**Android head with artificial skin**

**Who it is for**
- We are a start-up building conversational androids for research labs and exhibitions. Ten labs are waiting for their first head.
- They want a life-size adult head that talks, looks at people and shows feeling under soft skin.
- The design will change after the first users, so no change may wait months for tooling.

**Volume and cost**
- 30 heads a year.
- About €6,000 of materials and bought parts per head, and under €10,000 for all tooling.

**What it must do**
- 33 separately driven movements across neck, jaw, eyes, lids, brows, cheeks, nose, lips and mouth corners.
- Neck, each from upright: turn ±40°, nod ±25°, lean ±25°. Turn 60° toward a new speaker within a second.
- Gaze: ±40° sideways, ±30° up and down, with video from each eye's viewpoint.
- Blink, shut and open again, within 0.3 s.
- Mouth corners rise 10 mm in a smile, and also move down, outward and inward.
- Jaw opens 15° with the head upright.

**Limits**
- Width over the ears: 210 mm. Torso face to crown: 270 mm. The loose neck skin doesn't count.
- Mass with neck and leads: 3.5 kg.
- Power: 410 W with everything stalled.

**People and service**
- Used indoors, up to four hours a day, within reach of visitors.
- A finger caught between the teeth feels 40 N at most.
- When the torso's stop button cuts drive power, the head must not drop.
- A lab technician changes the skin in 30 minutes.

**Fits our torso**
- Four M4 screws and one 3 mm dowel on a 56 mm circle; 25 mm opening for leads.
- 12 V and 7.4 V supplies on XT60 plugs, three USB-A ports, and RS-485 on a four-way plug of 2.5 mm pitch.

# The design

**Thirty-three drives on 410 W and 3.5 kg**

The neck and jaw need position feedback and a torque that can be capped, which points to a bus servo with current control: 82 g, 2.3 A at 12 V. Thirty-three of them would weigh 2.7 kg and draw 911 W when stalled. They are also the dearest bought parts, so the cost aim rules them out too.

I use eight: three in the neck, one at the jaw, and four for smile and frown. The other 25 movements have micro servos: 19 metal-geared ones of 0.4 N·m for the face, and six light, fast ones for eyes and lids. All stalled, that is 8 × 2.3 × 12 + (19 × 1.1 + 6 × 0.7) × 7.4 = 407 W.

**A skull that opens without disturbing the drives**

Hanging the servos in the face shell would save a part, but 0.8 kg of drives would then hang on a thin printed wall. Instead, a U-shaped frame of 2 mm aluminium carries all the drives above the neck except the three lower-lip servos, which ride on the jaw. Its walls are 100 mm apart outside. The shell's inner face is about 68 mm from the middle at the temples, which leaves 18 mm on each side for pulleys and cord tubes. The head is about 183 mm wide over the ears.

The face shell is 2 mm thick, printed in tough resin and held by four side screws. A clear formed cover closes the back.

**Skin that pulls lightly and comes off**

The skin is 2.8 mm of very soft platinum silicone. At twice its length it carries 0.07 MPa, so a 10 mm strip pulls with only 2 N, within reach of small servos.

Gluing it to the mechanism would rule out a 30-minute change. Instead, 29 steel studs are bonded into the skin and snap into O-rings in the shell, jaw and moving parts. The lids have a dovetail bead that the skin's margin buttons over, with peelable adhesive.

**Lips, brows and cheeks**

Five brow paddles sit straight on their servo horns. The lip studs are 8 mm apart and their servos 13 mm, so six paddles rock on steel pins and wire links join them to the horns. There is no room for servos under the cheeks and beside the nose. There, braided cords in steel coil tubes draw small shoes 5 mm along guides, and the skin draws them back.

**A mouth corner that goes four ways**

A lever gives one arc, but the corner must rise, fall, widen and pucker, also while the jaw moves. Four cords therefore meet on one stud at each corner, each from its own ceramic eyelet; one leads while the others wind in or pay out to follow.

The frown cord draws 15 mm and pays out 15 mm. On the 5.5 mm pulley that fits the row of small servos, that is 312°, and the smile cord needs 260°. Those servos turn 270°, too little for the one and without margin for the other. Smile and frown therefore have bus servos with drums of 12 mm radius. Their torque is capped at 0.3 N·m, or 25 N in the cord.

**Eyes that see**

Separately driven eyes would need two more servos in the 35 mm between the lid shells. Both eyeballs instead turn on upright pins in one cradle that tilts, and a tie bar links them: ±45° sideways, ±40° up and down. Each ball has a camera behind its pupil.

The four lids each have a servo. They must follow the gaze, which the host computer enforces, or they would meet the cradle and the tie bar.

**A jaw that must not bite hard**

A crank and a brass link turn the jaw 20° on two ball bearings. With the servo capped at 1.2 N·m, the jaw gets 1.2 × 20 / 11.5 = 2.1 N·m. Square to the bite, the rear tooth is 59 mm from the hinge, so it bites with about 35 N before friction. A slip clutch would not depend on a stored setting, but it would take room beside the wall, and after a slip the servo's encoder would no longer show the jaw's angle, which keeps it clear of the neck drive; I kept the setting. Its failure stays open: a link with a preloaded spring, which yields above the limit and returns, has to be worked out. Wrongly set, the servo's full 3 N·m would bite with 88 N, so the host reads mode and limit back before it switches the torque on, and a new or reset servo stays limp.

**A neck with an open middle**

About 1.9 kg sits above the neck's cross. I estimate its centre 55 mm forward and 65 mm up, which gives 1.0 N·m upright and 1.5 N·m in a 30° nod. With three servos in series, the nod servo alone would face that with 0.82 N·m of lasting torque, and the leads would run round the outside of the joints.

So two servos stand beside the neck and push two rods: together they nod the head, opposed they lean it. They hold 1.5 N·m in a nod and 0.95 N·m in a lean. Two springs, each stretched 24 mm upright, carry the head, also without power. At 0.5 N/mm they would give 2 × 12 N × 33 mm = 0.8 N·m and leave 0.2 N·m to gear friction alone, so they have 0.65 N/mm: 2 × 15.6 N × 33 mm = 1.0 N·m. In a 30° nod they are stretched 40 mm and give 2 × 26 N × 29 mm = 1.5 N·m, as much as the head asks for. In a 30° lean one pulls harder than the other, which rights the head with 26.6 N × 29.2 mm − 3.4 N × 33.9 mm = 0.66 N·m against the 0.61 N·m of its weight. That only just matches an estimated weight, so the stiffness has to be settled on the weighed head, in nods and leans too.

For the turn, a third servo works 33:49 gears round a hollow shaft on two 25 mm bore ball bearings. At 46 rpm its free speed is 186°/s at the head; I run it at 90°/s. All eight leads from the torso pass through the shaft's 20 mm bore. Nod and turn end on polyurethane bushes, the lean on rubber pads.

**Making thirty a year**

Moulds for the face parts would break the tooling budget and freeze the design. Only the skin and tongue have moulds, and the rear cover a forming plug.

- **Tough resin, printed:** the face parts. Holes that matter are reamed or drilled afterwards: 2.03 mm where a 2 mm pin is bonded (2.2 mm in the eye cradle, which no reamer reaches), 2.1 mm where it runs.
- **ABS, printed:** board carriers, guards and the brow bank.
- **Sheet metal, laser-cut:** frame, plates and cranks, with folds only where needed.
- **Milled or turned:** bearing block and geared shaft, for their bearing seats; cross and neck base, which are 10 and 8 mm thick.

**Leads and power**

A power board fuses both rails and gives each bus servo its socket. Two pulse boards feed the small servos, each through its own resettable fuse. A slit rubber bush in the neck base grips each lead. A small fan stands behind the vents in the rear cover.

**Assembly and service**

Servos go into their banks and are centred first. The neck, the eye module and the jaw are built on the bench. The frame is filled, bolted to the neck and wired; then come shell, cords, cover and skin. The eye module is held by four screws, but the parts in front of it, the upper lip links and ten cord tubes must be freed first.

**Check against the brief**

- **33 movements:** met: neck 3, jaw 1, eyes 2, lids 4, brows 5, cheeks 2, nose 2, lips 6, mouth corners 8.
- **Size:** met; about 183 mm over the ears, 239 mm to the crown.
- **Mass:** estimated at 3.0 kg; to be weighed.
- **Power:** met on paper with about 1 W to spare, 407 W for the drives and about 2 W for fan and electronics. Servos vary by more than that, so the stalled draw has to be measured.
- **Neck angles:** met from upright, at ±45°, ±30° and ±30°. The lean shrinks by a third of the nod.
- **60° turn:** 0.7 s plus ramps on paper; to be tested.
- **Gaze:** met, ±45° and ±40°.
- **Video:** each eye has its camera; how much the lids and skin hide at the ends of the gaze is to be tested.
- **Blink:** 2 × 30° at the intended 400°/s is 0.15 s; to be tested.
- **Smile:** on paper the cord's full draw of 15 mm, up and outward, lifts the corner about 10 mm; to be tested. The other three directions are provided.
- **Jaw:** met upright, 20°. It closes to 6° at the full nod to clear the neck drive.
- **Finger in the mouth:** about 35 N by calculation, but only while the current limit is stored; to be tested at commissioning. The skin and the frown cords, at up to 25 N each, also pull the jaw shut, so 40 N isn't shown yet: the limits have to be set for the sum of all three.
- **Power cut:** on paper the springs match the estimated weight to about 0.05 N·m, upright, in a full nod and in a full lean; to be tested on the weighed head.
- **Four-hour duty, 30-minute skin change:** to be tested.
- **Torso fit and plugs:** met: four M4 threads and a 3 mm dowel hole on a 56 mm circle, leads from a 20 mm bore; two XT60, three USB-A and a four-way 2.5 mm plug.
- **Cost:** not costed. Quotes must show €6,000 for parts, €10,000 for tooling, and how long a changed skin mould takes. Micro servos in 25 places, printed face parts and flat laser-cut metal keep the cost down.

Safe use within reach of visitors is missed at the nape: it is open, and only the neck's torque limit protects a finger there. A bellows that lets the fan's air through, but that no finger can press into the joints, must close it; its room to fold when the head tips back, and its drag on the neck, have to be tested.

Weak spots that stay open: in deep nods the neck servos push the throat skin aside. The wide-open mouth stretches the skin at its corners to an estimated 1.8 times its length. Several clearances depend on the host keeping its interlocks. The skin needs an endurance test at both places, and the interlocks a backup outside the host.

**An open nape**

The model that follows doesn't yet have the bellows. Its release waits for that, for the power-cut test on the weighed head, and for the other open points above.

design.py (build123d, millimetres) builds the pieces and their assembly, and ends with product, the parts list, where each made piece names the folder of its shop programs. Its other words: bodies: what moves as one, the first standing still; joins: how the copies of a body hold; joints: a tree, each at 0 in the pose drawn; flexible: thin and springy; stops: copies that meet at the end of a range; loops: pins that close a linkage; couples: gears, screws, belts and cables; springs: their two ends; cables: drawn only; order: each copy with the way it comes from, and how far; show: about six seconds of the product at work; stands: false if it is held, hung or bolted down; mounted: what a wall, door or bench holds; bends: pressed aside as the other moves; part_of: the larger machine; yearly: how many are made in a year; spec: the ratings, loads, sizes and flows of such a product; drives: what moves each axis. Part 1 of 5:

FILE: design.py
"""Android head with a silicone skin and 33 drives, lying on its back: x to the right, y to the crown, z out of the face."""
import functools
import math
from bisect import bisect
from collections import defaultdict
from itertools import accumulate

from build123d import *
from build123d.topology.two_d import BRepBuilderAPI_MakeFace


# ---------------------------------------------------------------- sizes: skin and skull
SKIN = 2.8  # platinum-cured silicone of Shore 00-30, 0.07 MPa at twice its length
SHELL_OUT, SHELL_IN = 2.95, 5.0  # depths of the shell's two faces under the skin's surface
RIM_Z = 78  # face shell and rear cover meet here
EYE_X, EYE_Z, EYE_R = 31.5, 161, 12.5
LID_IN, LID_OUT = EYE_R + 0.5, EYE_R + 1.3
MOUTH_Y, MOUTH_HALF, TEAR_STOP = -58.5, 18, 2.2  # the slit ends in round holes, so that it doesn't tear on

# Ribs of the head, from the crown to the nose: y and z on the middle line, half width, y at the rim, fullness.
HEAD_ROWS = [(107, 78, 72.5, 42, 2.2), (106, 104, 73, 38, 2.25), (100, 130, 73, 34, 2.3), (88, 154, 73, 30, 2.35),
             (71, 171, 73, 26, 2.45), (52, 180, 72.5, 21, 2.55), (33, 183.5, 72, 14, 2.65), (16, 183, 71, 6, 2.8),
             (0, 180, 70, -4, 3.0), (-15, 179, 68.5, -14, 3.0), (-30, 180.5, 67, -25, 2.7)]
RIB_STEPS = (0, 0.08, 0.163, 0.252, 0.352, 0.47, 0.62, 0.8, 1)
# Ribs of mouth, jaw and throat, from the middle line to the rim.
JAW_RIBS = [
    [(0, -44, 183), (11, -44, 182), (21.5, -44, 179), (33, -43, 173.5), (44, -42, 164), (53.5, -41, 149.5), (59.5, -39, 128), (63, -38, 102), (68, -36, 74)],
    [(0, -58, 184), (10, -58, 183), (20, -57, 179), (30.5, -56, 172.5), (41, -55, 162), (50, -53, 146.5), (56, -51, 125), (60, -49, 97), (70, -47, 62)],
    [(0, -72, 181), (9, -72, 180), (18, -71, 177), (28, -69, 170), (38, -66.5, 160), (46.5, -64, 144), (52, -61.5, 121.5), (58, -59, 92), (73, -57, 48)],
    [(0, -85, 181), (8, -85, 180), (17, -83, 176), (26, -80, 168), (35, -76, 157), (43, -73, 141), (48, -70, 118), (59, -68, 87), (77, -66, 36)],
    [(0, -95, 176), (8, -94, 175), (16, -92, 171), (24, -88, 163), (32, -84, 152), (39, -80, 137), (46, -77, 115), (61, -76, 83), (81, -75, 27)],
    [(0, -100, 165), (7.5, -99.3, 164), (15, -97, 161), (22, -93.5, 154), (29, -89, 144), (36, -84, 131), (46, -83, 112), (63.5, -83, 80), (86, -84, 20)],
    [(0, -101, 151), (7, -100.5, 150), (14, -99, 148), (21, -96.5, 143), (28, -93, 135), (35, -90, 125), (48, -90, 108), (66, -91, 77), (89, -93, 15)],
    [(0, -104, 138), (7, -104, 137), (14, -103, 135), (21, -101, 131), (28, -99, 127), (37, -98, 121), (49, -99, 105), (67, -100, 74), (91, -103, 12)],
    [(0, -112, 130), (7, -112, 129), (14, -111, 126), (22, -110, 122), (30, -109, 120), (39, -109, 117), (51, -109, 102), (67, -110, 72), (90, -115, 13)]]
LEFT_FLAP = [
    [(0, -120, 125), (7, -120, 123), (14, -121, 118), (22, -124, 112), (32, -126, 111), (43, -126, 110), (56, -123, 96), (68, -121, 70), (80, -123, 28)],
    [(0, -126, 119), (7, -128, 116), (14, -132, 111), (22, -141, 106), (34, -150, 104), (49, -148, 99), (65, -140, 84), (79, -134, 65), (91, -133, 45)],
    [(0, -130, 113), (7, -134, 112), (14, -144, 111), (23, -160, 108), (37, -175, 103), (56, -172, 92), (76, -159, 75), (94, -149, 62), (111, -143, 57)]]
RIGHT_FLAP = [
    [(0, -120, 125), (7, -120, 123), (15, -119, 120), (24, -118, 116), (33, -118, 115), (43, -120, 111), (56, -122, 96), (70, -119, 70), (85, -121, 28)],
    [(0, -126, 119), (8, -125, 118), (16, -125, 115), (27, -125, 112), (37, -126, 111), (50, -132, 103), (66, -137, 85), (84, -132, 64), (101, -131, 45)],
    [(0, -130, 113), (8, -130, 113), (18, -131, 111), (30, -132, 110), (42, -134, 107), (57, -145, 95), (77, -155, 75), (101, -147, 60), (119, -144, 57)]]
# Steps from rib to rib and from point to point along a rib: fine where the features are.
FINE_ROWS = (2, 2, 2, 2, 3, 4, 6, 13, 12, 9, 15, 15, 13, 9, 4, 3, 3, 3, 4, 5, 5, 4)
FINE_COLUMNS = (10, 12, 12, 9, 4, 4, 3, 4)
# Nose: y, height over the face, half width.
NOSE_ROWS = [(-46, 0, 7), (-43, 1.2, 7), (-40.5, 8, 8), (-38, 16, 9.5), (-34, 20, 11), (-29, 19.5, 11.5), (-22, 16, 11.5),
             (-12, 10.5, 10.5), (-3, 5.2, 9), (4, 2.2, 9), (12, 0.8, 11), (24, 0, 13)]
# Eye opening: x from the pupil outward, y of the upper and of the lower edge.
EYE_ROWS = [(-11.5, -0.4, -0.9), (-8, 1.3, -2.1), (-4, 2.4, -3.6), (0, 2.7, -4.5), (4, 2.4, -4.2), (8, 1.5, -2.6), (11.5, 0.2, -0.3)]
# Lips: x, height of the upper and of the lower red.
LIP_ROWS = [(0, 8, 12.5), (4.5, 9.3, 12.2), (9, 7.8, 11), (14, 4.5, 8), (18, 2.5, 3.5), (23, 2, 2)]
THROAT_Y, THROAT_R = -91, 40  # the furrow in front of the neck's muscles is an arc about the chin
PLEAT_Y, PLEATS = -137, 9  # the pleats fan out from below the hem, so many to a full turn
EDGE_LAP = (2, 25.5)  # over the left ear the skin's edge is lapped: how far it stands out, and the y at which it ends
# Ear: its outline every 30 degrees about its middle, from the back edge over the top.
EAR_RADII = (16, 18.5, 24, 26, 22.5, 19, 18, 20, 26.5, 26.5, 19, 16)
EAR_AT, EAR_FLARE, EAR_LEAN = (76.5, -11, 93), 54, 9
NOSTRIL_AT, NOSTRIL = (8, -36, 187.6), (3.2, 2)
SHELL_Z, COVER_Z, COVER_WALL, COVER_DRAFT = 79.5, 79.3, 1.8, 0.05
COVER_ROWS = [(103.7, COVER_Z, 69.2, 42, 2.2), (101, 58, 69.6, 38, 2.4), (92, 34, 69.7, 33, 2.7), (76, 14, 69.6, 27, 3), (54, 3, 69.1, 20, 3.2),
              (30, 0, 68.1, 10, 3.4), (5, 3, 66.6, -4, 3.6), (-16, 8.5, 64.5, -19, 3.6), (-35, 19, 63, -35, 3.2)]
COVER_TABS, COVER_SCREW_Z, TAB_DEPTH = (8, 52), 72, COVER_WALL + 0.55  # y of the four cover screws
SHELL_SCREWS = [(-24, 122), (64, 104)]  # y and z on each side wall
SHELL_PLAY, SLEEVE_D, SLEEVE_LONG = 1.2, 6, 4  # the shell is clamped to the left wall, and rides on two sleeves on the right
SERVICE_Y, SERVICE_Z = (15, 44), 125  # a notch in each temple lays open the tube comb and the cords' pulleys
SHELL_SIDE = [(120, SHELL_Z), (-34, SHELL_Z), (-34, 112), (-52, 130), (-63, 138), (-63, 210), (120, 210)]  # y and z
JAW_SIDE = [(-64.5, 122), (-64.5, 200), (-110, 200), (-110, 148), (-95, 144), (-90, 130), (-84, 122)]  # ends clear of the neck's cranks
BUTTON_ANGLES = (-26, 10, 40, 72, 108, 140, 170, 206)  # fixed studs round the skin's rim
FACE_BUTTONS, CHIN_BUTTONS = [(0, 8), (0, 70), (-58, -22), (58, -22)], [(-7, -87), (7, -87)]

# ---------------------------------------------------------------- sizes: bought servos and bearings
BUS_LONG, BUS_WIDE, BUS_DEEP, BUS_NOSE, BUS_HORN = 46.5, 28.5, 34, 11.25, 2
BUS_HOLES = [(x, y) for x in (-8, 32) for y in (-11, 11)]  # M2.5 on 40 x 22, front and back
BUS_SIDE_HOLES = [(x, z) for x in (0, 24) for z in (-11, -23)]
HORN_CIRCLE, HORN_PILOT, SPACER = 16, 8, 1  # M2 screws may enter the horn by 2
CASE_X, CASE_WIDE, CASE_DEEP, LUG_HOLES, LUG = (-6, 17), 12, 17, (-8.5, 19.5), 2  # small servo, from its spline and the underside of its lugs
HORN_SEAT, HORN_HIGH, SERVO_PITCH = 7.5, 4, 13
HORN_FACE = HORN_SEAT + HORN_HIGH
LIP_HORN, LID_HORN, YAW_HORN, PITCH_HORN = 6.5, 9, 12.5, 14
HUB_D, HUB_STUBS = 7, (9.2, 4)  # every spline carries the servo's own horn; under a printed pulley or lever its two arms are cut to stubs
HUB_PLAY, HUB_WALL, HUB_CAP = 0.15, 1.4, 1  # the printed piece is keyed over the stubs and bonded, and the horn's screw holds both
SERVO_OUTLET, LEAD_WAY = (CASE_X[0], 0, 0.5 - CASE_DEEP), (3.7, 3.2)  # where the fixed lead leaves the case, and the notch that passes it
PIVOT_OD, PIVOT_WIDE, PIVOT_PROUD, PIVOT_STEP = 10, 4.8, 0.4, 1.4  # F623 with an extended inner ring; ring's end to the face and to the back of the flange
PIVOT_SEAT, JAW_SEAT = PIVOT_OD - 0.01, PIVOT_OD + 0.03  # pressed in metal, bonded in resin
PILOT_SMALL, PILOT_LARGE = 1.7, 2.3  # for 2.2 and 2.9 thread-forming screws
BUSH_M2, BUSH_M3, CLINCH_HOLE = 3.25, 4.05, 4.2  # for bonded thread bushes and M3 clinch nuts
PIN_D, PIN_SEAT, PIN_FREE = 2, 2.03, 2.1  # ISO 2338 hinge pins: bonded in a reamed hole by the end that goes in last, and running in drilled ones

# ---------------------------------------------------------------- sizes: neck
NECK_Z, BASE_Y, CROSS_Y, PLATE = 62, -132, -60, 3
NECK_TURN, NECK_TILT = 45, 30
BASE_D, BASE_HIGH, BASE_CIRCLE, SHAFT_CIRCLE = 70, 8, 56, 32  # torso flange: 4 x M4 on PCD 56, one dowel, 25 bore
SHAFT_SCREW_ANGLES = (60, 180, 300)
COLLAR_SCREWS, COLLAR_SEAT, COLLAR_EAR, COLLAR_THICK = 34, 3.2, 7.4, 3
BUSH_THICK, LEAD_CIRCLE, LEAD_GRIP = 4, 14, 0.4  # a rubber bush grips each lead in a hole of its own, that much under its size
SHAFT_D, SHAFT_SEAT, SHAFT_BORE, SHAFT_SHOULDER, SHAFT_LONG, SPIGOT = 25, 24.99, 20, 28, 27, 1.5  # seat g6: the inner rings slide on
RACE_D, RACE_SEAT, RACE_WIDE, RACE_AT = 37, 36.985, 7, (8, 16.5)  # seat M6
RACE_GAP = RACE_AT[1] - RACE_AT[0] - RACE_WIDE
CLIP_AT, CLIP_WIDE, CLIP_ROOT = RACE_AT[1] + RACE_WIDE, 1.3, 24.4  # groove for a lugless circlip SW 25
RING_WIDE, RING_ROOT = 1.6, 38  # groove for a lugless circlip SB 37, between the outer rings
MODULE, GEAR_TEETH, PINION_TEETH, BACKLASH, GEAR_WIDE = 1, 49, 33, 0.1, 6
PINION_HUB, PINION_LONG, PINION_WIDE, PINION_GRIP = 22, 18, 5, 14
GUARD_BORE, GUARD_WALL, GUARD_HIGH = 37, 2.5, 19.5
BLOCK, BLOCK_HIGH, BLOCK_SCREW, BLOCK_ROWS = 45.5, 17, 17, (4, 13)
BLOCK_Y = BASE_Y + BASE_HIGH + RACE_AT[0]
YAW_SERVO = Vector(-9, -103.5, NECK_Z - 40)
NECK_SERVO_X, NECK_SERVO_Y, PACKER, NECK_CRANK = 40.25, -87.75, 10, 29
WAIST_AT, WAIST_WIDE, WAIST_D = NECK_CRANK - 7, 5, 20  # a neck crank's waist: how far from the horn's axis, how wide, and the size of its two round reliefs
FENCE_BORE, FENCE_WALL, FENCE_HIGH, FENCE_FOOT, FENCE_ARC = 23.6, 2, 9, 1.2, (45, 155)
CROSS_X, CROSS_Z, CROSS_HIGH, CROSS_BORE, CROSS_CORNER = BLOCK / 2 - PIVOT_STEP, 19.1, 10, 26, 2
SHIM = 0.5  # picked from 0.2 to 0.8 to suit the yoke as folded
YOKE_IN, YOKE_HALF, YOKE_SCREW, CABLE_HOLE = CROSS_Z + SHIM + PIVOT_PROUD, 17, 11, 22
BUFFER_D, BUFFER_HIGH, PITCH_BUFFER, YAW_BUFFER = 8, 5, 15.3, 31  # polyurethane bushes on steel shoulder screws, and how far they stand from their axes
SHOULDER_D, SHOULDER_LONG, BUFFER_TAPPED, KNUCKLE_SPACER = 4, 5.5, 9.5, 4  # a knuckle has 0.5 of end play on its shoulder, and 0.2 if cut from the thickest plate
ROLL_PAD_X, ROLL_PAD, PAD_HIGH, CHEEK_TOP, CHEEK_CORNER = 18.3, (6, 20), 2, (9, 8), 1.5
STUD_X, STUD_Y, BALL_D, BALL_UP, BALL_TOP = 21, 9, 7, 5, 2.2  # in a nod the clevises come down inboard of the servos, and flat-topped ball studs leave the jaw room
KNUCKLE_EYE, KNUCKLE_THICK, KNUCKLE_LONG, CLEVIS, CLEVIS_PIN = 8, 5, 9, 6, 3  # each pushrod hangs on the yoke by two crossed pins, for no ball end swivels through the whole nod
KNUCKLE_TONGUE, KNUCKLE_BORE, KNUCKLE_SEAT = 2.9, 4.03, 2.99  # it runs on its shoulder screw, and the clevis pin is pressed into it
POST_NOTCH = (14, 12)  # in the servo plate: the spring's upper post dips into it in a lean
SPRING_Y, SPRING_TOP, SHORT_POST, LONG_POST, POST_D = -112, (36, 31), 8, 24, 5
SPRING_D, SPRING_WIRE, SPRING_COILS, SPRING_FREE = 10, 1, 21, 40  # 0.65 N/mm, with raised hooks: the pair carries the head's estimated weight, also without power

# ---------------------------------------------------------------- sizes: frame and its drives
SHEET, THIN, FLOOR_Y, WALL_X, FOLD_Z = 2, 1.5, -38, 48, (43, 131)
WALL_OUT, FLOOR_TOP, FLOOR_BACK, CRANK_FACE = WALL_X + SHEET, FLOOR_Y + SHEET, 32.5, BUS_HORN + SPACER + PLATE
GROMMET_HOLE, JAW_GROMMET, NECK_GROMMET = 10, (28, 87), (23.5, 38.5)  # x and z of the ways for the servo leads
JAW_SERVO, CORD_SERVOS = (-14.75, 55), {"frown": (16.25, 43.25), "smile": (46.25, 43.25)}  # y and z of their outputs
WALL_SERVO_Y, WALL_SERVOS = 36, {name: 87 + k * SERVO_PITCH for k, name in enumerate(("pucker", "stretch", "nose", "cheek"))}
ROPE, TUBE, CORD_HOLE = 0.45, 1.6, 0.8  # braided UHMWPE cord, breaking at 300 N and at 150 N in a knot, in a close-wound steel coil with a PTFE liner
CORD_PULLEY, CORD_DRUM, GROOVE_UP = 5.5, 12, 1.5  # radii to the middle of the cord, and its height over the horn
FIRST_WRAP = {CORD_PULLEY: 192, CORD_DRUM: 185}  # degrees of cord on each at rest
STRIP_END, STRIP_WIDE = 3.5, 5.6
COMB_Y, COMB_SCREWS, BAR_Y, BAR_Z = 19, (88, 114), 19.25, 62
BAR_SCREWS = [(y + BUS_HOLES[2][1], z + BUS_HOLES[2][0]) for y, z in CORD_SERVOS.values()]  # the tube bar shares one screw of each servo
STOP_THICK, TUBE_GRIP, GUIDE_GRIP = 8, 4.5, 1.6
JAW_Y, JAW_Z, JAW_CRANK, JAW_ARM, JAW_PLAY = -24, 98, 12, 20, 0.8
JAW_LINK, LINK_WAIST, LINK_SPACER, JAW_BUSH = 2.5, 7, 2.5, (5.6, 5.5)  # the link is waisted, where it passes the tube bar
JAW_HUB, JAW_KNEE, RAMUS_BEND = 23, (-42, 106, 11), -36  # a ramus runs flat from its hub toward this y, z and radius, and bends inward from this y on
RAMUS_ROWS = [(-44, (48.6, 53.2), (100, 119)), (-54, (43, 49.3), (110, 127)), (-65, (37, 44), (121, 136))]  # its sections down to the jaw's wall: y, and the limits of x and z
LIP_SERVO_Z, JAW_BANK_Y, JAW_BANK_Z, JAW_BANK_THICK = 117.5, -76, 134.5, 5
JAW_BANK_SCREWS = [(27.5, 127), (23, 141)]
LIP_PIN_Z, LIP_PIN, LIP_X, LIP_HUB = 162, 35, 8, 4.4
LIPS = {"upper": (-38, -45.5, -42, (-51.5, -49)), "lower": (-77, -86.5, -76, (-66, -69))}  # y of pivot, tail, elbow, and of the middle and the outer pads
LIP_STUD_D = 5  # 25 of free skin lies round each corner between the outer lip studs, and the open jaw draws it to 1.8 times that
ARCH_Z, TEETH_SCREW_Z, TEETH_SCREW_X = 154, 149, {"upper": 20, "lower": 23}
PALATE, BUTTRESS = 3, (14.5, 163)  # each arch stands on a plate; the lip bracket backs the upper one from this x outward and up to this z
GUM_Y = {"upper": -49.5, "lower": JAW_BANK_Y + JAW_BANK_THICK}
TONGUE_Z, TONGUE_STUD, TONGUE_BARB, MOUTH_FLOOR = 161, 5, 1.3, 2.5
BROW_Z, BROW_BAY, BROW_SCREWS = 158, -19, [(31, 138), (43, 138)]
BROW_EDGE, BROW_BEVEL, BEVEL_HALF = 18, 2.5, 11.5  # the bank's lower edge is bevelled behind, where the tie bar's middle screw swings as the eyes look down
BROW_BOW = 3  # the middle paddle's arm is bowed round the hub of its neighbour
BROWS = {"inner": ((6.5, 31.5), (21, 21)), "outer": ((31.5, 31.5), (44.5, 31.5)), "middle": ((19, 42.5), (0, 45))}  # spline, pad; each pad swings along a level line of the forehead
# Cord shoes: x and y at mid-travel, and the angle of the tube above the horizontal.
SHOES, SHOE_TRAVEL = {"nose": (21.3, -26.5, 80), "cheek": (38, -25.3, 39)}, 5
SHOE_LONG, SHOE_WIDE, SHOE_TOP, GUIDE_END, GUIDE_WIDE, GUIDE_DEEP = 6, 5.6, -0.6, 2.5, 8.6, 6.6
GUIDE_LONG = SHOE_TRAVEL + SHOE_LONG + 2 * GUIDE_END
SEAT_PLAY, SEAT_WALL, SEAT_FLOOR, SEAT_LEDGE = 0.2, 1.2, 1, 1.8  # a guide's pocket in the shell
RAIL_Y, CORD_Y, RAIL_Z, RAIL_D, RAIL_SEAT = -1.1, 1.25, -4.9, 1.5, 1.55
STUD_D, STUD_THICK, STEM_D, STEM_LONG, STEM_NECK, NECK_WIDE = 7, 0.8, 2.9, 2.8, 2.3, 1.1  # a stud bears above and below its neck, which snaps into an O-ring
STUD_GRIP = STUD_D - 0.05  # the seat in the skin that grips a disc by its rim
SNAP_BORE, SNAP_CORD, SNAP_AT, SNAP_ROOT, SNAP_WIDE = 2, 1, -1.3, 4.1, 1.2
SOCKET_D, SOCKET_DEEP, CUP_D, CUP_DEEP = STEM_D + 0.2, STEM_LONG + 0.1, 6.2, 3.6
# Four cords meet on a stud at each corner of the mouth, as the muscles do: x and y of each cord's eyelet, how far it draws in, and how far it pays out for the others
# or for the open jaw.
CORNER_CORDS = {"smile": (38, -43.5, 15, 10), "stretch": (40.5, -56.5, 8, 8), "frown": (29, -78.5, 15, 15), "pucker": (7, GUM_Y["upper"] - PALATE / 2, 10, 11)}
EYELET_D, EYELET_LONG, EYELET_FLANGE, EYELET_DEPTH, EYELET_DIP = 3, 3, (4.5, 1), 3.6, 8  # an eyelet's axis lies so far under the skin, and dips by this angle
CORD_BOSS, PALATE_RIB, PUCKER_Z = (6, 8), 5, 173
BARRIER_X, BARRIER, BARRIER_THICK, BARRIER_SUNK = 21.5, (16, 14), 0.5, 0.2  # a patch of tear-proof silicone, Shore 30 A, round each end of the slit
CORNER_AT, CORNER_SHANK, CORNER_LONG, CORNER_NECK, CORNER_GROOVE, CORNER_CORD = 2.3, 4, 3.2, 2.2, 1.85, -1.6  # the corner stud's disc is bonded between patch and skin

# ---------------------------------------------------------------- sizes: eye module
EYE_BACK, IRIS_D, IRIS_SEAT, CAMERA_D, CAMERA_SEAT, PUPIL_D = -5, 12, 10, 6, 4, 4.4
CRADLE_HALF, EYE_SERVO_AT = 3, (-5.5, -11)
LID_EDGES, LID_BACK, LID_CRANK, LID_CRANK_ANGLE = {"upper": 14, "lower": -22}, 88, 10, 100
LID_RANGES = {"upper": [-36, 30], "lower": [-20, 28]}  # wide enough to follow the gaze; the host holds upper less lower to 35, for the lids meet at 36
LID_EARS = {"upper": LID_IN, "lower": LID_IN + 1.5}  # from the eye's centre to their inner faces
LID_BEAD, BEAD_ARC = 0.9, 60  # a dovetail bead along each lid's edge carries the skin's margin
LID_SERVO = Vector(34.2, 6.5, 118)
PITCH_SERVO, PITCH_CRANK_ANGLE, FIN_X = Vector(2.5, -5, 118), -95, 20.5
POST_X, CHEEK_X, CHEEK_EYE = (12.5, 15.5, 17.5), (47.5, 50.3), 5.6
POST_RELIEF, POST_RELIEF_D = (-5.5, EYE_Z - 3), 6  # y and z of a hollow behind each post of the bridge: the cradle's front edge swings into it as the eyes look up
POST_CRANK_X, POST_CRANK_Y, POST_CRANK_Z = (21.5, 26.5), (-20.5, -14), (156, 165)  # the left post is cranked round the yaw servo's lead, which swings through it as the eyes look up
LEAD_BAY_Z = (131, 138)  # the pitch servo's wall stands forward between these, clear of the middle upper lip servo's lead
EYE_PIN, INNER_LID_PIN, OUTER_LID_PIN = 20, 10, 6
LINK_WIRE, LINK_BEND, LINK_LEG, LINK_HOLE, FERRULE = 1, 1, 4.8, 1.15, 1.5  # the links' holes are drilled
EYE_PLATE_SCREWS = [(40, 100), (40, 122)]
BRACKET_SCREWS, BRIDGE_SCREW, LIP_BRACKET_SCREW = [(29, 100), (29, 122)], (9, 135), (20, 141)
BRACKET_PILOT, BRACKET_FLOOR = 8.5, 1.5  # depth of the screws' holes in a lid bracket's foot, and the floor over them

# ---------------------------------------------------------------- sizes: boards
DECK_Y, DECK_Z, DECK_SCREWS, RAIL, BOSS_HIGH, BOARD = 62, (38, 130), (50, 92), 6, 6, 1.6
HOLDER_Z, HOLDER_SCREWS = 31, (18, 44)
PULSE_BOARD, PULSE_HOLES, PULSE_Z = (68, 32), (62, 26), (78, 112)
PULSE_SOCKETS, PULSE_INLET, PULSE_BUS = [(x, y) for y in (10.5, -10.5) for x in range(-18, 19, 6)], (-29, 0), (30, 0)
EYE_SOCKETS = (3, 9, 10)  # counted from 0: these have the smaller fuse of an eye or lid servo
POWER_BOARD, POWER_HOLES, POWER_Y = (72, 42), (66, 36), 16
POWER_INLETS, POWER_OUTLETS, BUS_INLET, FAN_SOCKET = {"12 V": (-6.5, 1), "7.4 V": (6.5, 1)}, [(-23.5, 16), (23.5, 16)], (-20.5, -13.2), (16, -15)
BUS_SOCKETS = [(x, y) for x in (-20.5, 20.5) for y in (-7.5, -2, 3.5, 9)]  # all sockets face the cover; the tall inlets stand where it is deepest
CAMERA_BOARD, CAMERA_LUGS, CAMERA_BOARDS = (12, 22, 6), 28, {"left": (-37, 62), "right": (-23, 62)}  # on the frame's floor
CONTROLLER, CONTROLLER_HOLES, CONTROLLER_Z = (44, 18), (39, 13), 49
FAN, FAN_HIGH, FAN_HOLES, FAN_Y = 25, 7, 20, 52
VENT_D, VENT_RINGS = 3, ((5.5, 6), (11, 12))
LEAD_NOTCH = (38, COVER_Z - 3.5, 12)  # y, z and diameter, in the cover's right rim: the slack of the fan's leads lies out behind the temple

X, Y, Z = Vector(1, 0, 0), Vector(0, 1, 0), Vector(0, 0, 1)
SIDES = {"left": -1, "right": 1}
CUT = Mode.SUBTRACT


# ---------------------------------------------------------------- features
def sind(angle):
    return math.sin(math.radians(angle))


def cosd(angle):
    return math.cos(math.radians(angle))


def ring_of(circle, angles):
    return [(circle / 2 * cosd(a), circle / 2 * sind(a)) for a in angles]


def corners(size, at=(0, 0)):
    return [(at[0] + a * size[0] / 2, at[1] + b * size[1] / 2) for a, b in ((-1, -1), (1, -1), (1, 1), (-1, 1))]


def paired(points):
    """Points and their mirror images, in order round an outline."""
    return list(points) + [(-u, v) for u, v in reversed(points)]


DIAGONALS = (45, 135, 225, 315)
HORN_HOLES = ring_of(HORN_CIRCLE, DIAGONALS)


def outline(points, radius=0, sharp=()):
    """A polygon with rounded corners, but for those listed as sharp."""
    face = Face(Wire.make_polygon(points))
    face = face if face.normal_at().Z > 0 else Face(Wire.make_polygon(points[::-1]))
    return face.fillet_2d(radius, [v for v in face.vertices() if all(math.dist((v.X, v.Y), p) > 0.01 for p in sharp)]) if radius else face


def disc(u, v, d):
    return Face(Wire.make_circle(d / 2, Plane((u, v, 0))))


def lever(*eyes):
    """The outline round a row of circles (u, v, radius)."""
    faces = []
    for (u0, v0, r0), (u1, v1, r1) in zip(eyes, eyes[1:]):
        along, lean = math.atan2(v1 - v0, u1 - u0), math.acos((r0 - r1) / math.hypot(u1 - u0, v1 - v0))
        a = [(u0 + r0 * math.cos(along + t), v0 + r0 * math.sin(along + t)) for t in (lean, math.pi, -lean)]
        b = [(u1 + r1 * math.cos(along + t), v1 + r1 * math.sin(along + t)) for t in (-lean, 0, lean)]
        faces.append(Face(Wire([Edge.make_three_point_arc(*a), Edge.make_line(a[2], b[0]), Edge.make_three_point_arc(*b), Edge.make_line(b[2], a[0])])))
    return joined(*faces)


def joined(first, *others):
    return first.fuse(*others).face() if others else first


def prism(face, axis, start, end, mode=Mode.ADD):
    """Extrudes a sketch along x (drawn in y, z), y (in x, z) or z (in x, y)."""
    plane, way = {"x": (Plane.YZ, X), "y": (Plane.XZ, Y), "z": (Plane.XY, Z)}[axis]
    return extrude(Pos(way * start) * (plane * face), end - start, dir=way, mode=mode)


def block(xs, ys, zs, mode=Mode.ADD):
    return prism(outline([(xs[0], ys[0]), (xs[1], ys[0]), (xs[1], ys[1]), (xs[0], ys[1])]), "z", *zs, mode)


def bosses(points, d, axis, start, end, mode=Mode.ADD):
    for point in points:
        prism(disc(*point, d), axis, start, end, mode)


def holes(points, d, axis, start, end):
    bosses(points, d, axis, start, end, CUT)


def turned(profile, place=Location(), mode=Mode.ADD):
    """Revolves a profile of (diameter, z) about z."""
    face = place * (Plane.XZ * outline([(d / 2, z) for d, z in profile]))
    return revolve(face, Axis.Z.located(place), mode=mode)


def peg(place, d, start, end, mode=Mode.ADD):
    return turned([(0, start), (d, start), (d, end), (0, end)], place, mode)


def countersinks(points, d, head, top, place=Location()):
    for point in points:
        turned([(0, 0), (d, 0), (d, top - (head - d) / 2), (head, top), (0, top)], place * Pos(*point), CUT)


def frame_at(origin, z_dir, x_dir=None):
    return Plane(origin=origin, x_dir=x_dir, z_dir=z_dir).location


def spline_teeth(grow=0):
    """A small servo's 15-tooth output."""
    return outline([ring_of((5, 4.3)[k % 2] + grow, [12 * k])[0] for k in range(30)])


def gear_teeth(teeth):
    """Involute teeth of 20 degrees, one of them on x."""
    pitch = MODULE * teeth / 2
    base, root, tip = pitch * cosd(20), pitch - 1.25 * MODULE, pitch + MODULE

    def roll(r):
        return math.tan(a := math.acos(min(base / r, 1))) - a

    def at(k, r, side):
        a = 2 * math.pi * k / teeth + side * ((math.pi * MODULE / 2 - BACKLASH) / (2 * pitch) + roll(pitch) - roll(r))
        return r * math.cos(a), r * math.sin(a)
    edges = []
    for k in range(teeth):
        edges += [Edge.make_three_point_arc(*(at(k, r, -1) for r in (root, pitch, tip))), Edge.make_line(at(k, tip, -1), at(k, tip, 1)),
                  Edge.make_three_point_arc(*(at(k, r, 1) for r in (tip, pitch, root))), Edge.make_line(at(k, root, 1), at(k + 1, root, -1))]
    return Face(Wire(edges))


# ---------------------------------------------------------------- the sculpted surface
def ease(a, b, t):
    """0 at a, 1 at b, smooth between."""
    t = min(max((t - a) / (b - a), 0), 1)
    return t * t * (3 - 2 * t)


def blend(a, b, width):
    """The larger of two heights, with a fillet where they meet."""
    return max(a, b) + max(width - abs(a - b), 0) ** 3 / (6 * width * width)


def mound(x, y, at_x, at_y, long, wide, angle=0):
    c, s = math.cos(math.radians(angle)), math.sin(math.radians(angle))
    return math.exp(-(((x - at_x) * c + (y - at_y) * s) / long) ** 2 - (((y - at_y) * c - (x - at_x) * s) / wide) ** 2)


def between(rows, t):
    """The values of a table at t, on a smooth curve through its rows."""
    t = min(max(t, rows[0][0]), rows[-1][0])
    k = min(bisect([r[0] for r in rows], t), len(rows) - 1) - 1
    a, b = rows[k], rows[k + 1]
    h, f = b[0] - a[0], (t - a[0]) / (b[0] - a[0])

    def slope(j, i):
        return (rows[j + 1][i] - rows[j - 1][i]) / (rows[j + 1][0] - rows[j - 1][0]) if 0 < j < len(rows) - 1 else 0
    return [a[i] + (b[i] - a[i]) * ease(0, 1, f) + h * f * (1 - f) * ((1 - f) * slope(k, i) - f * slope(k + 1, i)) for i in range(1, len(a))]


def spline(points, places):
    """Points on the natural cubic spline through evenly numbered points."""
    last, bend = len(points) - 1, [(0, 0, 0)] * len(points)
    for _ in range(14):
        for k in range(1, last):
            bend[k] = tuple((6 * (a - 2 * b + c) - p - q) / 4 for a, b, c, p, q in zip(*points[k - 1:k + 2], bend[k - 1], bend[k + 1]))
    out = []
    for place in places:
        k = min(max(int(place), 0), last - 1)
        t, s = place - k, 1 - place + k
        out.append(tuple(s * a + t * b + ((s ** 3 - s) * p + (t ** 3 - t) * q) / 6 for a, b, p, q in zip(points[k], points[k + 1], bend[k], bend[k + 1])))
    return out


def head_rib(y, z, half, rim_y, full, rim_z=RIM_Z):
    """A quarter of a full oval, from the middle line to the rim."""
    turns = [k * math.pi / 800 for k in range(401)]
    fine = [(half * math.sin(t) ** (2 / full), rim_y + (y - rim_y) * (f := abs(math.cos(t)) ** (2 / full)), rim_z + (z - rim_z) * f) for t in turns]
    run = [0, *accumulate(math.dist(a, b) for a, b in zip(fine, fine[1:]))]
    return [tuple(between([(s, *p) for s, p in zip(run, fine)], step * run[-1])) for step in RIB_STEPS]


def whole(left, right):
    return [(-x, y, z) for x, y, z in left[:0:-1]] + right


@functools.cache
def ribs():
    both = [head_rib(*row) for row in HEAD_ROWS] + JAW_RIBS
    return list(map(whole, both + LEFT_FLAP, both + RIGHT_FLAP))


def even(first, last, count):
    return [first + (last - first) * k / count for k in range(count + 1)]


def graded(counts):
    """Places along a spline, so many to each span, with the spacing changing gently."""
    places = [k + i / n for k, n in enumerate(counts) for i in range(n)] + [len(counts)]
    for _ in range(8):
        places[1:-1] = [(a + 2 * b + c) / 4 for a, b, c in zip(places, places[1:], places[2:])]
    return places


def net(rows, columns, over=None):
    across = [spline(rib, columns) for rib in over or ribs()]
    return list(zip(*(spline(line, rows) for line in zip(*across))))


def bones(x, y):
    """Relief that skin and shell share: brow ridge, eye socket, cheekbone, bridge of the nose, chin."""
    return (1.3 * mound(x, y, 24, 18, 18, 7, 8) - 6.6 * mound(x, y, 29, 0, 17, 11.5) - 5.2 * mound(x, y, 16.5, 2.5, 7, 8.5)
            + 1.6 * mound(x, y, 41, -22, 15, 12) - 1.2 * mound(x, y, 42, -52, 10, 13) + 2.2 * mound(x, y, 0, -87, 15, 8)
            + 1.8 * mound(x, y, 50, 0, 9, 11))


def nose(x, y):
    high, half = between(NOSE_ROWS, y)
    ridge = max(high, 0) * math.exp(-(x / half) ** 2.4)
    reach = math.hypot((x - 7.8) / 7.2, (y + 34) / (11 if y > -34 else 6.4))
    wing = 10 * math.sqrt(max(1 - 0.6 * reach * reach, 0)) * ease(1.12, 0.76, reach)
    return (ridge ** 4 + wing ** 4) ** 0.25 - 0.7 * mound(reach, y, 1.15, -35, 0.2, 8) * ease(8, 13, x)


def lip_line(x):
    return MOUTH_Y + 0.7 * mound(x, 0, 6, 0, 5, 1) - 0.4 * mound(x, 0, 14, 0, 3, 1) + 0.2 * mound(x, 0, 0, 0, 3, 1)


def lips(x, y):
    upper, lower = between(LIP_ROWS, x)
    d, full = y - lip_line(x), ease(MOUTH_HALF + 4, 6, x)
    if d > 0:
        red = 3.4 * math.sin(min(d / upper / 0.8, 1) * math.pi / 2) * math.exp(-(max(d - 0.9 * upper, 0) / 5) ** 1.3)
    else:
        red = 4 * math.sin(min(-d / lower / 0.55, 1) * math.pi / 2) * ease(lower + 3.5, 0.6 * lower, -d)
    philtrum = 0.4 * mound(x, y, 5, -46.5, 2.4, 4.5) - 0.6 * mound(x, y, 0, -47.5, 3, 4)
    corner = 1.2 * mound(x, y, 18.5, -59, 2.6, 4) + 0.8 * mound(x, y, 19, -67, 1.5, 5) - 1.1 * mound(x, y, 15.5, -66.5, 2.6, 5.5)
    border = 0.55 * mound(0, d, 0, upper, 1, 1.3) + 0.35 * mound(0, d, 0, -lower, 1, 1.3)
    return full * (red + border + 0.4 * mound(0, d, 0, 0, 1, 8)) + philtrum - corner - 1.1 * mound(x, y, 0, -74, 13, 2.2)


def creases(x, y):
    """Folds beside nose and mouth, and round the eye."""
    fold = x - between([(-64, 24.5), (-54, 24), (-46, 21.5), (-38, 17), (-28, 14)], y)[0]
    smile = ease(-66, -50, y) * ease(-24, -36, y) * (0.8 * mound(fold, 0, 6, 0, 6, 1) - 0.55 * mound(fold, 0, 0, 0, 2, 1))
    lid = mound(0, y, 0, 6.8 - 0.022 * (x - 32) ** 2, 1, 1.0) * ease(16, 9, abs(x - 32))
    bag = mound(0, y, 0, -9.5 + 0.03 * (x - 32) ** 2, 1, 1.8) * ease(16, 7, abs(x - 31))
    return smile - 0.5 * lid - 0.4 * bag + 0.9 * mound(x, y, 15, 12.5, 9, 3.6, 36) - 0.8 * mound(x, y, 16.5, 7, 6, 2.8, 42)


def wrinkle(across, high):
    """A fine line, with the flesh rolled up on one side of it."""
    return high * (mound(across, 0, 1.7, 0, 1.5, 1) - 0.6 * mound(across, 0, 0, 0, 1, 1))


def wrinkles(x, y):
    """Lines down the cheek and across the jowl; the folds of both lids, the line from the eye's outer corner, and the tear duct with its fold."""
    cheek = wrinkle(0.8 * (x - 29.5) + 0.006 * (y + 62) ** 2, 0.7) * ease(13, 6, abs(y + 56.5)) + wrinkle(y + 73.5 - 0.15 * (x - 30), 0.45) * ease(8, 3, abs(x - 34))
    upper = wrinkle(y - 6.8 + 0.022 * (x - 32) ** 2, 0.5) * ease(16, 10, abs(x - 32))
    lower = 0.45 * mound(0, y, 0, -6.4 + 0.03 * (x - 32) ** 2, 1, 1.3) * ease(14, 8, abs(x - 32))
    duct = 0.7 * mound(x - 15.3 - 0.07 * y * y, y, 0, 0.5, 1.3, 5) + 0.35 * mound(x, y, 18.6, -0.7, 1.1, 1)
    return cheek + upper + lower + duct + 0.55 * mound(x, y, 45.5, 1.4, 3.8, 1.1, -15)


def sinews(x, y):
    """The neck's two muscles, the furrows in front of them and the pleats where the hem is gathered, along the skin's normal."""
    across = math.hypot(x, y - THROAT_Y) - THROAT_R
    pleats = 0.6 * math.cos(PLEATS * math.atan2(x, y - PLEAT_Y)) * ease(22, 9, math.hypot(x, y - PLEAT_Y)) * ease(2, 9, math.hypot(x, y - PLEAT_Y))
    return pleats + ease(-86, -104, y) * ease(0, 18, abs(x)) * (1.6 * mound(across, 0, 12, 0, 10, 1) - 2.2 * mound(across, 0, 0, 0, 6, 1))


def over_eye(x, y, z, radius, width):
    """Lifts the skin over the lid shells."""
    r = math.hypot(x - EYE_X, y)
    edge = 0.8 * radius
    ball = EYE_Z + (math.sqrt(radius ** 2 - r * r) if r < edge else 0.6 * radius - (r - edge) * 4 / 3)
    return blend(z, ball, width)


def outer_height(x, y, z):
    return over_eye(x, y, z + bones(x, y), LID_OUT + 1.7, 5) + nose(x, y) + lips(x, y) + creases(x, y) + wrinkles(x, y)


def shell_height(x, y, z):
    return z + bones(x, y) + 12 * mound(x, y, 0, -26, 8, 17 if y > -26 else 8)


def inner_height(x, y, z):
    return over_eye(x, y, shell_height(x, y, z) + 2 * mound(x, y, 50.5, -0.5, 7, 7), LID_OUT + 0.35, 4)


def layer(rows, columns, depth, height):
    """A grid of points at a depth under the head's plain form, with the face's relief laid on."""
    step = 0.01
    rows_in = [max(r, 0.15) for r in rows]  # the crown's rib runs into the rim: its normals are taken just inside
    grids = net(rows, columns), net(rows_in, columns), net([r + step for r in rows_in], columns), net(rows_in, [c + step for c in columns])
    out = []
    for lines in zip(*grids):
        out.append([])
        for p, q, down, right in zip(*lines):
            a, b = [v - u for u, v in zip(q, down)], [v - u for u, v in zip(q, right)]
            n = [a[1] * b[2] - a[2] * b[1], a[2] * b[0] - a[0] * b[2], a[0] * b[1] - a[1] * b[0]]
            n[2] *= max(ease(RIM_Z, RIM_Z + 20, p[2]), ease(-25, -45, p[1]))
            rise = (sinews(*p[:2]) - depth) / math.hypot(*n)
            x, y, z = (u + rise * v for u, v in zip(p, n))
            out[-1].append((x, y, z + (height(abs(x), y, z) - z) * ease(135, 158, z)))
    return out


def knots(grid, like=None):
    """Across and down a grid, from 0 to 1, by the mean distances in it or in a grid that it lies under."""
    def along(lines, count):
        run = [0, *accumulate(sum(math.dist(*line[k:k + 2]) for line in lines) for k in range(len(lines[0]) - 1))]
        return [s / run[-1] for s in run[::(len(run) - 1) // (count - 1)]]
    return along(like or grid, len(grid[0])), along(list(zip(*(like or grid))), len(grid))


def poles(line, at):
    """Control points of the cubic curve that runs through a line of points at its knots."""
    steps = [b - a for a, b in zip(at, at[1:])]
    inner = [tuple(b + (h * h * (b - a) / g - g * g * (c - b) / h) / (3 * (g + h)) for a, b, c in zip(*line[k:k + 3])) for k, (g, h) in enumerate(zip(steps, steps[1:]))]

    def near(end, pole, g, h):
        return tuple(a + (b - a) * g / (2 * g + h) for a, b in zip(end, pole))
    return [line[0], near(line[0], inner[0], *steps[:2]), *inner, near(line[-1], inner[-1], *steps[:-3:-1]), line[-1]]


def sheet(grid, like=None):
    """One smooth face through a grid of points."""
    across, down = knots(grid, like)
    grid = list(zip(*(poles(column, down) for column in zip(*(poles(row, across) for row in grid)))))
    surface = Face.make_surface_from_array_of_points([[(i, j, 0) for j in range(4)] for i in range(4)], min_deg=3).geom_adaptor()
    for places, insert in ((down, surface.InsertUKnot), (across, surface.InsertVKnot)):
        for place in places[1:-1]:
            insert(place, 1, 1e-9)
    for i, line in enumerate(grid, 1):
        for j, point in enumerate(line, 1):
            surface.SetPole(i, j, Vector(point).to_pnt())
    return Face(BRepBuilderAPI_MakeFace(surface, 1e-7).Face())


def borders(face, grid):
    """A sheet's four edges: first row, last column, last row, first column."""
    corners = [grid[0][0], grid[0][-1], grid[-1][-1], grid[-1][0], grid[0][0]]
    return [min(face.edges(), key=lambda edge: sum(min(math.dist(tuple(v), c) for c in ends) for v in edge.vertices())) for ends in zip(corners, corners[1:])]


def band(a, b):
    """The ruled face between two edges."""
    return Face.make_surface_from_curves(a, b)


def slab(top, bottom):
    """The solid between two grids of points."""
    a, b = sheet(top), sheet(bottom, top)
    return Solid(Shell([a, b, *map(band, borders(a, top), borders(b, bottom))])).fix()


@functools.cache
def skin_grids():
    rows, columns = graded(FINE_ROWS), graded(FINE_COLUMNS[::-1] + FINE_COLUMNS)
    proud, end = EDGE_LAP
    outside = [[(x - proud * (x < 0) * ease(end + 1, end - 1, y) * ease(0, 10, y) * ease(RIM_Z + 22, RIM_Z + 8, z), y, z) for x, y, z in line]
               for line in layer(rows, columns, 0, outer_height)]
    return outside, layer(rows[:-1:2] + rows[-1:], columns[::2], SKIN, inner_height)


def ear_plane():
    return Plane(Pos(EAR_AT) * Rot(0, 0, -EAR_LEAN) * Rot(0, 90 - EAR_FLARE, 0))


def ear_grids():
    """Front and back of the right-hand ear: helix, scapha, antihelix, concha, tragus and lobe."""
    outline = [(30 * k, EAR_RADII[k % 12]) for k in range(-8, 9)]
    place = ear_plane()
    steps = [0.97 * math.sin((k / 20 - 1) * 1.2) / math.sin(1.2) for k in range(41)]
    front, back = [], []
    for b in steps:
        front.append([])
        back.append([])
        for a in steps:
            p, q = a * math.sqrt(1 - b * b / 2), b * math.sqrt(1 - a * a / 2)
            radius = between(outline, math.degrees(math.atan2(q, p)))[0]
            u, v, edge = p * radius, q * radius, (1 - math.hypot(p, q)) * radius
            inset = 20 * (0.97 ** 2 - a * a) * (0.97 ** 2 - b * b) / 2
            roll = 0.25 + 0.75 * math.sin(min(inset / 1.6, 1) * math.pi / 2)
            upper = ease(-19, -9, v)
            dish = (-3.2 * ease(2.5, 5.5, edge) * upper + 2.6 * mound(u, v, 6, 1, 11, 2.4, 80) + 2 * mound(u, v, -1, 6.5, 7, 1.8, -15)
                    + 1.5 * mound(u, v, 5, 12, 6, 2, 105) - 6.5 * ease(1.25, 0.45, math.hypot((u + 1.5) / 5.6, (v + 4.5) / 7)) + 2.6 * mound(u, v, 1, -13, 5, 2.4, 35))
            tragus = 5 * mound(u, v, -8.5, -5.5, 2.6, 4)
            front[-1].append(tuple(place.from_local_coords((u, v, 2 * roll + dish + tragus))))
            back[-1].append(tuple(place.from_local_coords((u, v, -2 * roll - 3 * ease(0.5, 5, edge) * upper - 8 * mound(u, v, -2, -4, 9, 11) * roll))))
    return front, back


@functools.cache
def lining():
    return sheet(*skin_grids()[::-1])


def meet(face, start, way):
    """Where a ray from inside the head meets a face, and the outward normal there."""
    point, normal = min((hit for hit in face.find_intersection_points(Axis(start, way)) if (hit[0] - Vector(start)).dot(Vector(way)) > 0),
                        key=lambda hit: (hit[0] - Vector(start)).length)
    return point, normal * math.copysign(1, normal.dot(Vector(way)))


def under_skin(x, y, angle=0):
    """A plane on the skin's inner face. Its x points away from the middle line, raised by the angle."""
    point, normal = meet(lining(), (x, y, 130), Z)
    out = Y.cross(normal).normalized()
    along = out * math.copysign(cosd(angle), x) + normal.cross(out) * sind(angle)
    return Plane(point, along, normal)


def beside(side, rows, columns, depth, reach):
    """What lies outside (reach > 0) or inside a depth under the side of the head: trims bosses and ears."""
    grid = layer(even(*rows, 20), [8 + side * c for c in even(*columns, 12)], depth, shell_height)
    return slab(grid, [[(x + side * reach, y, z) for x, y, z in line] for line in grid])


def shell_wall(rows, columns, steps):
    return slab(*(layer(even(*rows, steps), even(*columns, 60), depth, shell_height) for depth in (SHELL_OUT, SHELL_IN)))


@functools.cache
def cover_grid(wall=0):
    """The rear cover's outer face, or the one a wall further in."""
    lines = []
    for k, (y, z, half, rim_y, full) in enumerate(COVER_ROWS):
        a, b = COVER_ROWS[max(k - 1, 0)], COVER_ROWS[min(k + 1, len(COVER_ROWS) - 1)]
        slope = math.atan2(a[1] - b[1], a[0] - b[0]) if k else math.pi / 2
        dy, dz = (wall * math.sin(slope), wall * math.cos(slope)) if y != rim_y else (0, wall / math.cos(slope))
        rib = head_rib(y - dy, z + dz, half - wall, rim_y, full, COVER_Z)
        rib = [(x * (1 - COVER_DRAFT * (COVER_Z - z) / COVER_Z), y, z) for x, y, z in rib]
        lines.append(whole(rib, rib))
    return net(even(0, len(lines) - 1, 24), even(0, 16, 32), lines)


# ---------------------------------------------------------------- where the skin is held
def guide_place(name, side):
    x, y, angle = SHOES[name]
    return under_skin(side * x, y, angle).location


def shoe_place(name, side):
    return guide_place(name, side) * Pos(-SHOE_TRAVEL / 2, 0, 0)


def shoe_pad(name, side):
    return shoe_place(name, side) * Pos(0, 0, SHOE_TOP)

def barrier_place(side):
    """On the face that is bonded to the skin."""
    return under_skin(side * BARRIER_X, MOUTH_Y).location * Pos(0, 0, BARRIER_SUNK)


def corner_place(side):
    return barrier_place(side) * Pos(CORNER_AT, 0, 0)


@functools.cache
def eyelet_place(name, side):
    """The seat of an eyelet's flange; its z points out of the eyelet. The pucker's stands in the upper gum."""
    x, y, *_ = CORNER_CORDS[name]
    if name == "pucker":
        return Pos(side * x, y, PUCKER_Z)
    skin = under_skin(side * x, y)
    across = skin.z_dir.cross(corner_place(side).position - skin.origin).normalized()
    return frame_at(skin.origin - skin.z_dir * EYELET_DEPTH, across.cross(skin.z_dir) * cosd(EYELET_DIP) + skin.z_dir * sind(EYELET_DIP), across)


def eyelet_bore(place, long):
    """An eyelet's seat, and behind a shoulder the seat of the cord's tube."""
    steps = [(EYELET_FLANGE[0] + 0.3, EYELET_LONG + 2, 0), (EYELET_D + 0.1, 0, -EYELET_LONG), (CORD_HOLE, -EYELET_LONG, -EYELET_LONG - 1), (TUBE + 0.1, -EYELET_LONG - 1, -long)]
    return place * Solid.revolve(Plane.XZ * outline([(0, steps[0][1]), *((d / 2, z) for d, *ends in steps for z in ends), (0, -long)]), 360, Axis.Z)


def pad_place(x, y):
    return under_skin(x, y).location * Pos(0, 0, -0.2)


BROW_LIST = [("outer", 1), ("middle", 1), ("inner", 1), ("inner", -1), ("outer", -1)]


def brow_pad(name, side):
    return pad_place(side * BROWS[name][1][0], BROWS[name][1][1])


def brow_servo(name, side):
    return frame_at((side * BROWS[name][0][0], BROWS[name][0][1], BROW_Z), Z, -Y if name == "middle" else Y)


def brow_entry(name, side):
    """Each servo goes in at the free bay, which is notched for its lead, and slides along to its place."""
    return Pos(BROW_BAY - side * BROWS[name][0][0], 0, 0) * brow_servo(name, side)


def brow_swing(name):
    """Degrees each way for 6 at the pad."""
    return round(math.degrees(6 / math.dist(*BROWS[name])))


def lip_pad(lip, side):
    return pad_place(side * LIP_X, LIPS[lip][3][abs(side)])


@functools.cache
def button_places():
    rim = [meet(lining(), (0, 38, SHELL_Z + 9), (cosd(a), sind(a), 0)) for a in BUTTON_ANGLES]
    planes = [Plane(p, Z - n * n.Z, n) for p, n in rim] + [under_skin(x, y, 90) for x, y in FACE_BUTTONS]
    return [plane.location * Pos(0, 0, -0.1) for plane in planes]


def chin_places():
    return [under_skin(x, y, 90).location * Pos(0, 0, -0.1) for x, y in CHIN_BUTTONS]


def lid_bead(which):
    """About the eye's centre."""
    tilt = Rot(-LID_EDGES[which] - math.copysign(3, LID_EDGES[which]), 0, 0)
    section = Plane.YZ * outline(paired([(0.35, LID_OUT - 0.4), (0.6, LID_OUT + LID_BEAD)]))
    return Solid.revolve(tilt * Rot(0, -BEAD_ARC / 2, 0) * section, BEAD_ARC, Axis.Y.located(tilt))


def stud_socket(place, lead_in=0.2):
    """The room for a stud's stem and its O-ring."""
    low, high = SNAP_AT - SNAP_WIDE / 2, SNAP_AT + SNAP_WIDE / 2
    steps = [(0, -SOCKET_DEEP), (SOCKET_D, -SOCKET_DEEP), (SOCKET_D, low), (SNAP_ROOT, low), (SNAP_ROOT, high), (SOCKET_D, high), (SOCKET_D, -lead_in),
             (SOCKET_D + 0.6, 0.3 - lead_in), (SOCKET_D + 0.6, 3), (0, 3)]
    return place * Solid.revolve(Plane.XZ * outline([(d / 2, z) for d, z in steps]), 360, Axis.Z)


@functools.cache
def cover_screws():
    """Places on the cover's outer face."""
    return [frame_at(*meet(sheet(cover_grid()), (0, y, COVER_SCREW_Z), X * side)) for side in (-1, 1) for y in COVER_TABS]


# ---------------------------------------------------------------- pieces: skin and skull
def skin_openings():
    """Eye openings, nostrils and the slit between the lips."""
    def between_curves(upper, lower):
        return Face(Wire([Edge.make_spline(upper), Edge.make_line(upper[-1], lower[-1]), Edge.make_spline(lower), Edge.make_line(lower[0], upper[0])]))
    with BuildPart() as part:
        for side in (-1, 1):
            prism(between_curves(*([(side * (EYE_X + row[0]), row[k]) for row in EYE_ROWS] for k in (1, 2))), "z", EYE_Z, EYE_Z + 25)
            nostril = Pos(side * NOSTRIL_AT[0], *NOSTRIL_AT[1:]) * Rot(32, 0, side * 8)
            extrude(nostril * Face(Wire.make_ellipse(*NOSTRIL)), 14)
        prism(between_curves(*([(x, lip_line(abs(x)) + gap) for x in even(-MOUTH_HALF, MOUTH_HALF, 12)] for gap in (0.55, -0.55))), "z", 170, 195)
        bosses(paired([(MOUTH_HALF - 0.5, lip_line(MOUTH_HALF))]), TEAR_STOP, "z", 170, 195)
    return part.solids()


def barrier_outline(grow=0):
    return outline(corners([size + 2 * grow for size in BARRIER]), 4.5 + grow)


def skin_recesses():
    """Seats of the studs, the tear barriers and the lids' beads in the skin's inner face"""
    moving = [shoe_pad(name, side) for name in SHOES for side in (-1, 1)] + [brow_pad(*brow) for brow in BROW_LIST] + chin_places()
    seats = [(place, STUD_GRIP) for place in button_places()] + [(place, STUD_D + 0.1) for place in moving]
    seats += [(lip_pad(lip, side), LIP_STUD_D + 0.1) for lip in LIPS for side in (-1, 0, 1)]
    corner = Solid.extrude(barrier_outline(0.1), (0, 0, -3)).fuse(Pos(CORNER_AT, 0, 0) * Solid.make_cylinder(STUD_GRIP / 2, STUD_THICK))
    grooves = [Pos(side * EYE_X, 0, EYE_Z) * lid_bead(which) for which in LID_EDGES for side in (-1, 1)]
    return [place * Pos(0, 0, STUD_THICK - 3) * Solid.make_cylinder(d / 2, 3) for place, d in seats] + grooves + [barrier_place(side) * corner for side in (-1, 1)]


def ears():
    ear = slab(*ear_grids()).cut(beside(1, (6, 12), (6, 8.15), SKIN / 2, -20)).solid()
    return [ear, ear.mirror(Plane.YZ)]


def make_skin():
    openings = skin_openings()
    with BuildPart() as part:
        add(slab(*skin_grids()))
        add(ears())
        add(openings, mode=CUT)
        add(skin_recesses(), mode=CUT)
    return part.part


def make_tear_barrier():
    """Its fork lies round the end of the slit."""
    end = 1.1 * (MOUTH_HALF - 0.5 - BARRIER_X)  # along the slope of the cheek
    with BuildPart() as part:
        prism(barrier_outline(), "z", 0, BARRIER_THICK)
        prism(lever(*((x, 0, TEAR_STOP / 2 + 0.3) for x in (end, -BARRIER[0]))), "z", 0, BARRIER_THICK, CUT)
        holes([(CORNER_AT, 0)], CORNER_SHANK + 0.1, "z", 0, BARRIER_THICK)
    return part.part


def guide_pocket(wall=0):
    return GUIDE_LONG + 2 * (SEAT_PLAY + wall), GUIDE_WIDE + 2 * (SEAT_PLAY + wall)


def guide_seats():
    """Pads inside the wall, from which the guides' pockets are cut."""
    with BuildPart() as pads:
        for name in SHOES:
            extrude(guide_place(name, 1) * outline(corners(guide_pocket(SEAT_WALL)), 1), -GUIDE_DEEP - SEAT_FLOOR)
        add(slab(*(layer(even(8, 13.4, 24), even(8.6, 14.6, 28), depth, shell_height) for depth in (-6, SHELL_IN - 1))), mode=CUT)
    return [*pads.solids(), *(pad.mirror(Plane.YZ) for pad in pads.solids())]


def guide_windows():
    """Pockets with a ledge under each end of the guide, and a notch for its tube."""
    long, wide = guide_pocket()
    with BuildPart() as room:
        prism(outline(corners((long, wide))), "z", -GUIDE_DEEP, 3)
        prism(outline(corners((long - 2 * SEAT_LEDGE, wide + 2 * SEAT_WALL + 0.2))), "z", -GUIDE_DEEP - SEAT_FLOOR - 0.2, -GUIDE_DEEP)
        block((long / 2 - SEAT_PLAY, long / 2 + 2), (CORD_Y - 1.2, CORD_Y + 1.2), (RAIL_Z - 1.3, RAIL_Z + 1.1))
    return [guide_place(name, side) * room.part.solid() for name in SHOES for side in (-1, 1)]


def corner_windows(names, middle, rim):
    """The room in which the corner studs travel: it reaches to the eyelets, and on through the x and y of its rim."""
    plane = under_skin(*middle)
    edge = [(eyelet_place(name, 1) * Pos(end * (CORD_BOSS[0] / 2 + 1.5), 0, -0.5)).position for name in names for end in (-1, 1)] + [under_skin(*p).origin for p in rim]
    room = plane.location * Pos(0, 0, 3) * Solid.extrude(outline([tuple(plane.to_local_coords(p))[:2] for p in edge], 1.4), (0, 0, -14))
    return [room, room.mirror(Plane.YZ)]


def cord_bosses(names):
    """Bosses inside the wall for eyelets and tubes, and their bores."""
    places, (d, long) = [eyelet_place(name, side) for name in names for side in (-1, 1)], CORD_BOSS
    return [place * Pos(0, 0, -long) * Solid.make_cylinder(d / 2, long) for place in places], [eyelet_bore(place, long + 1) for place in places]
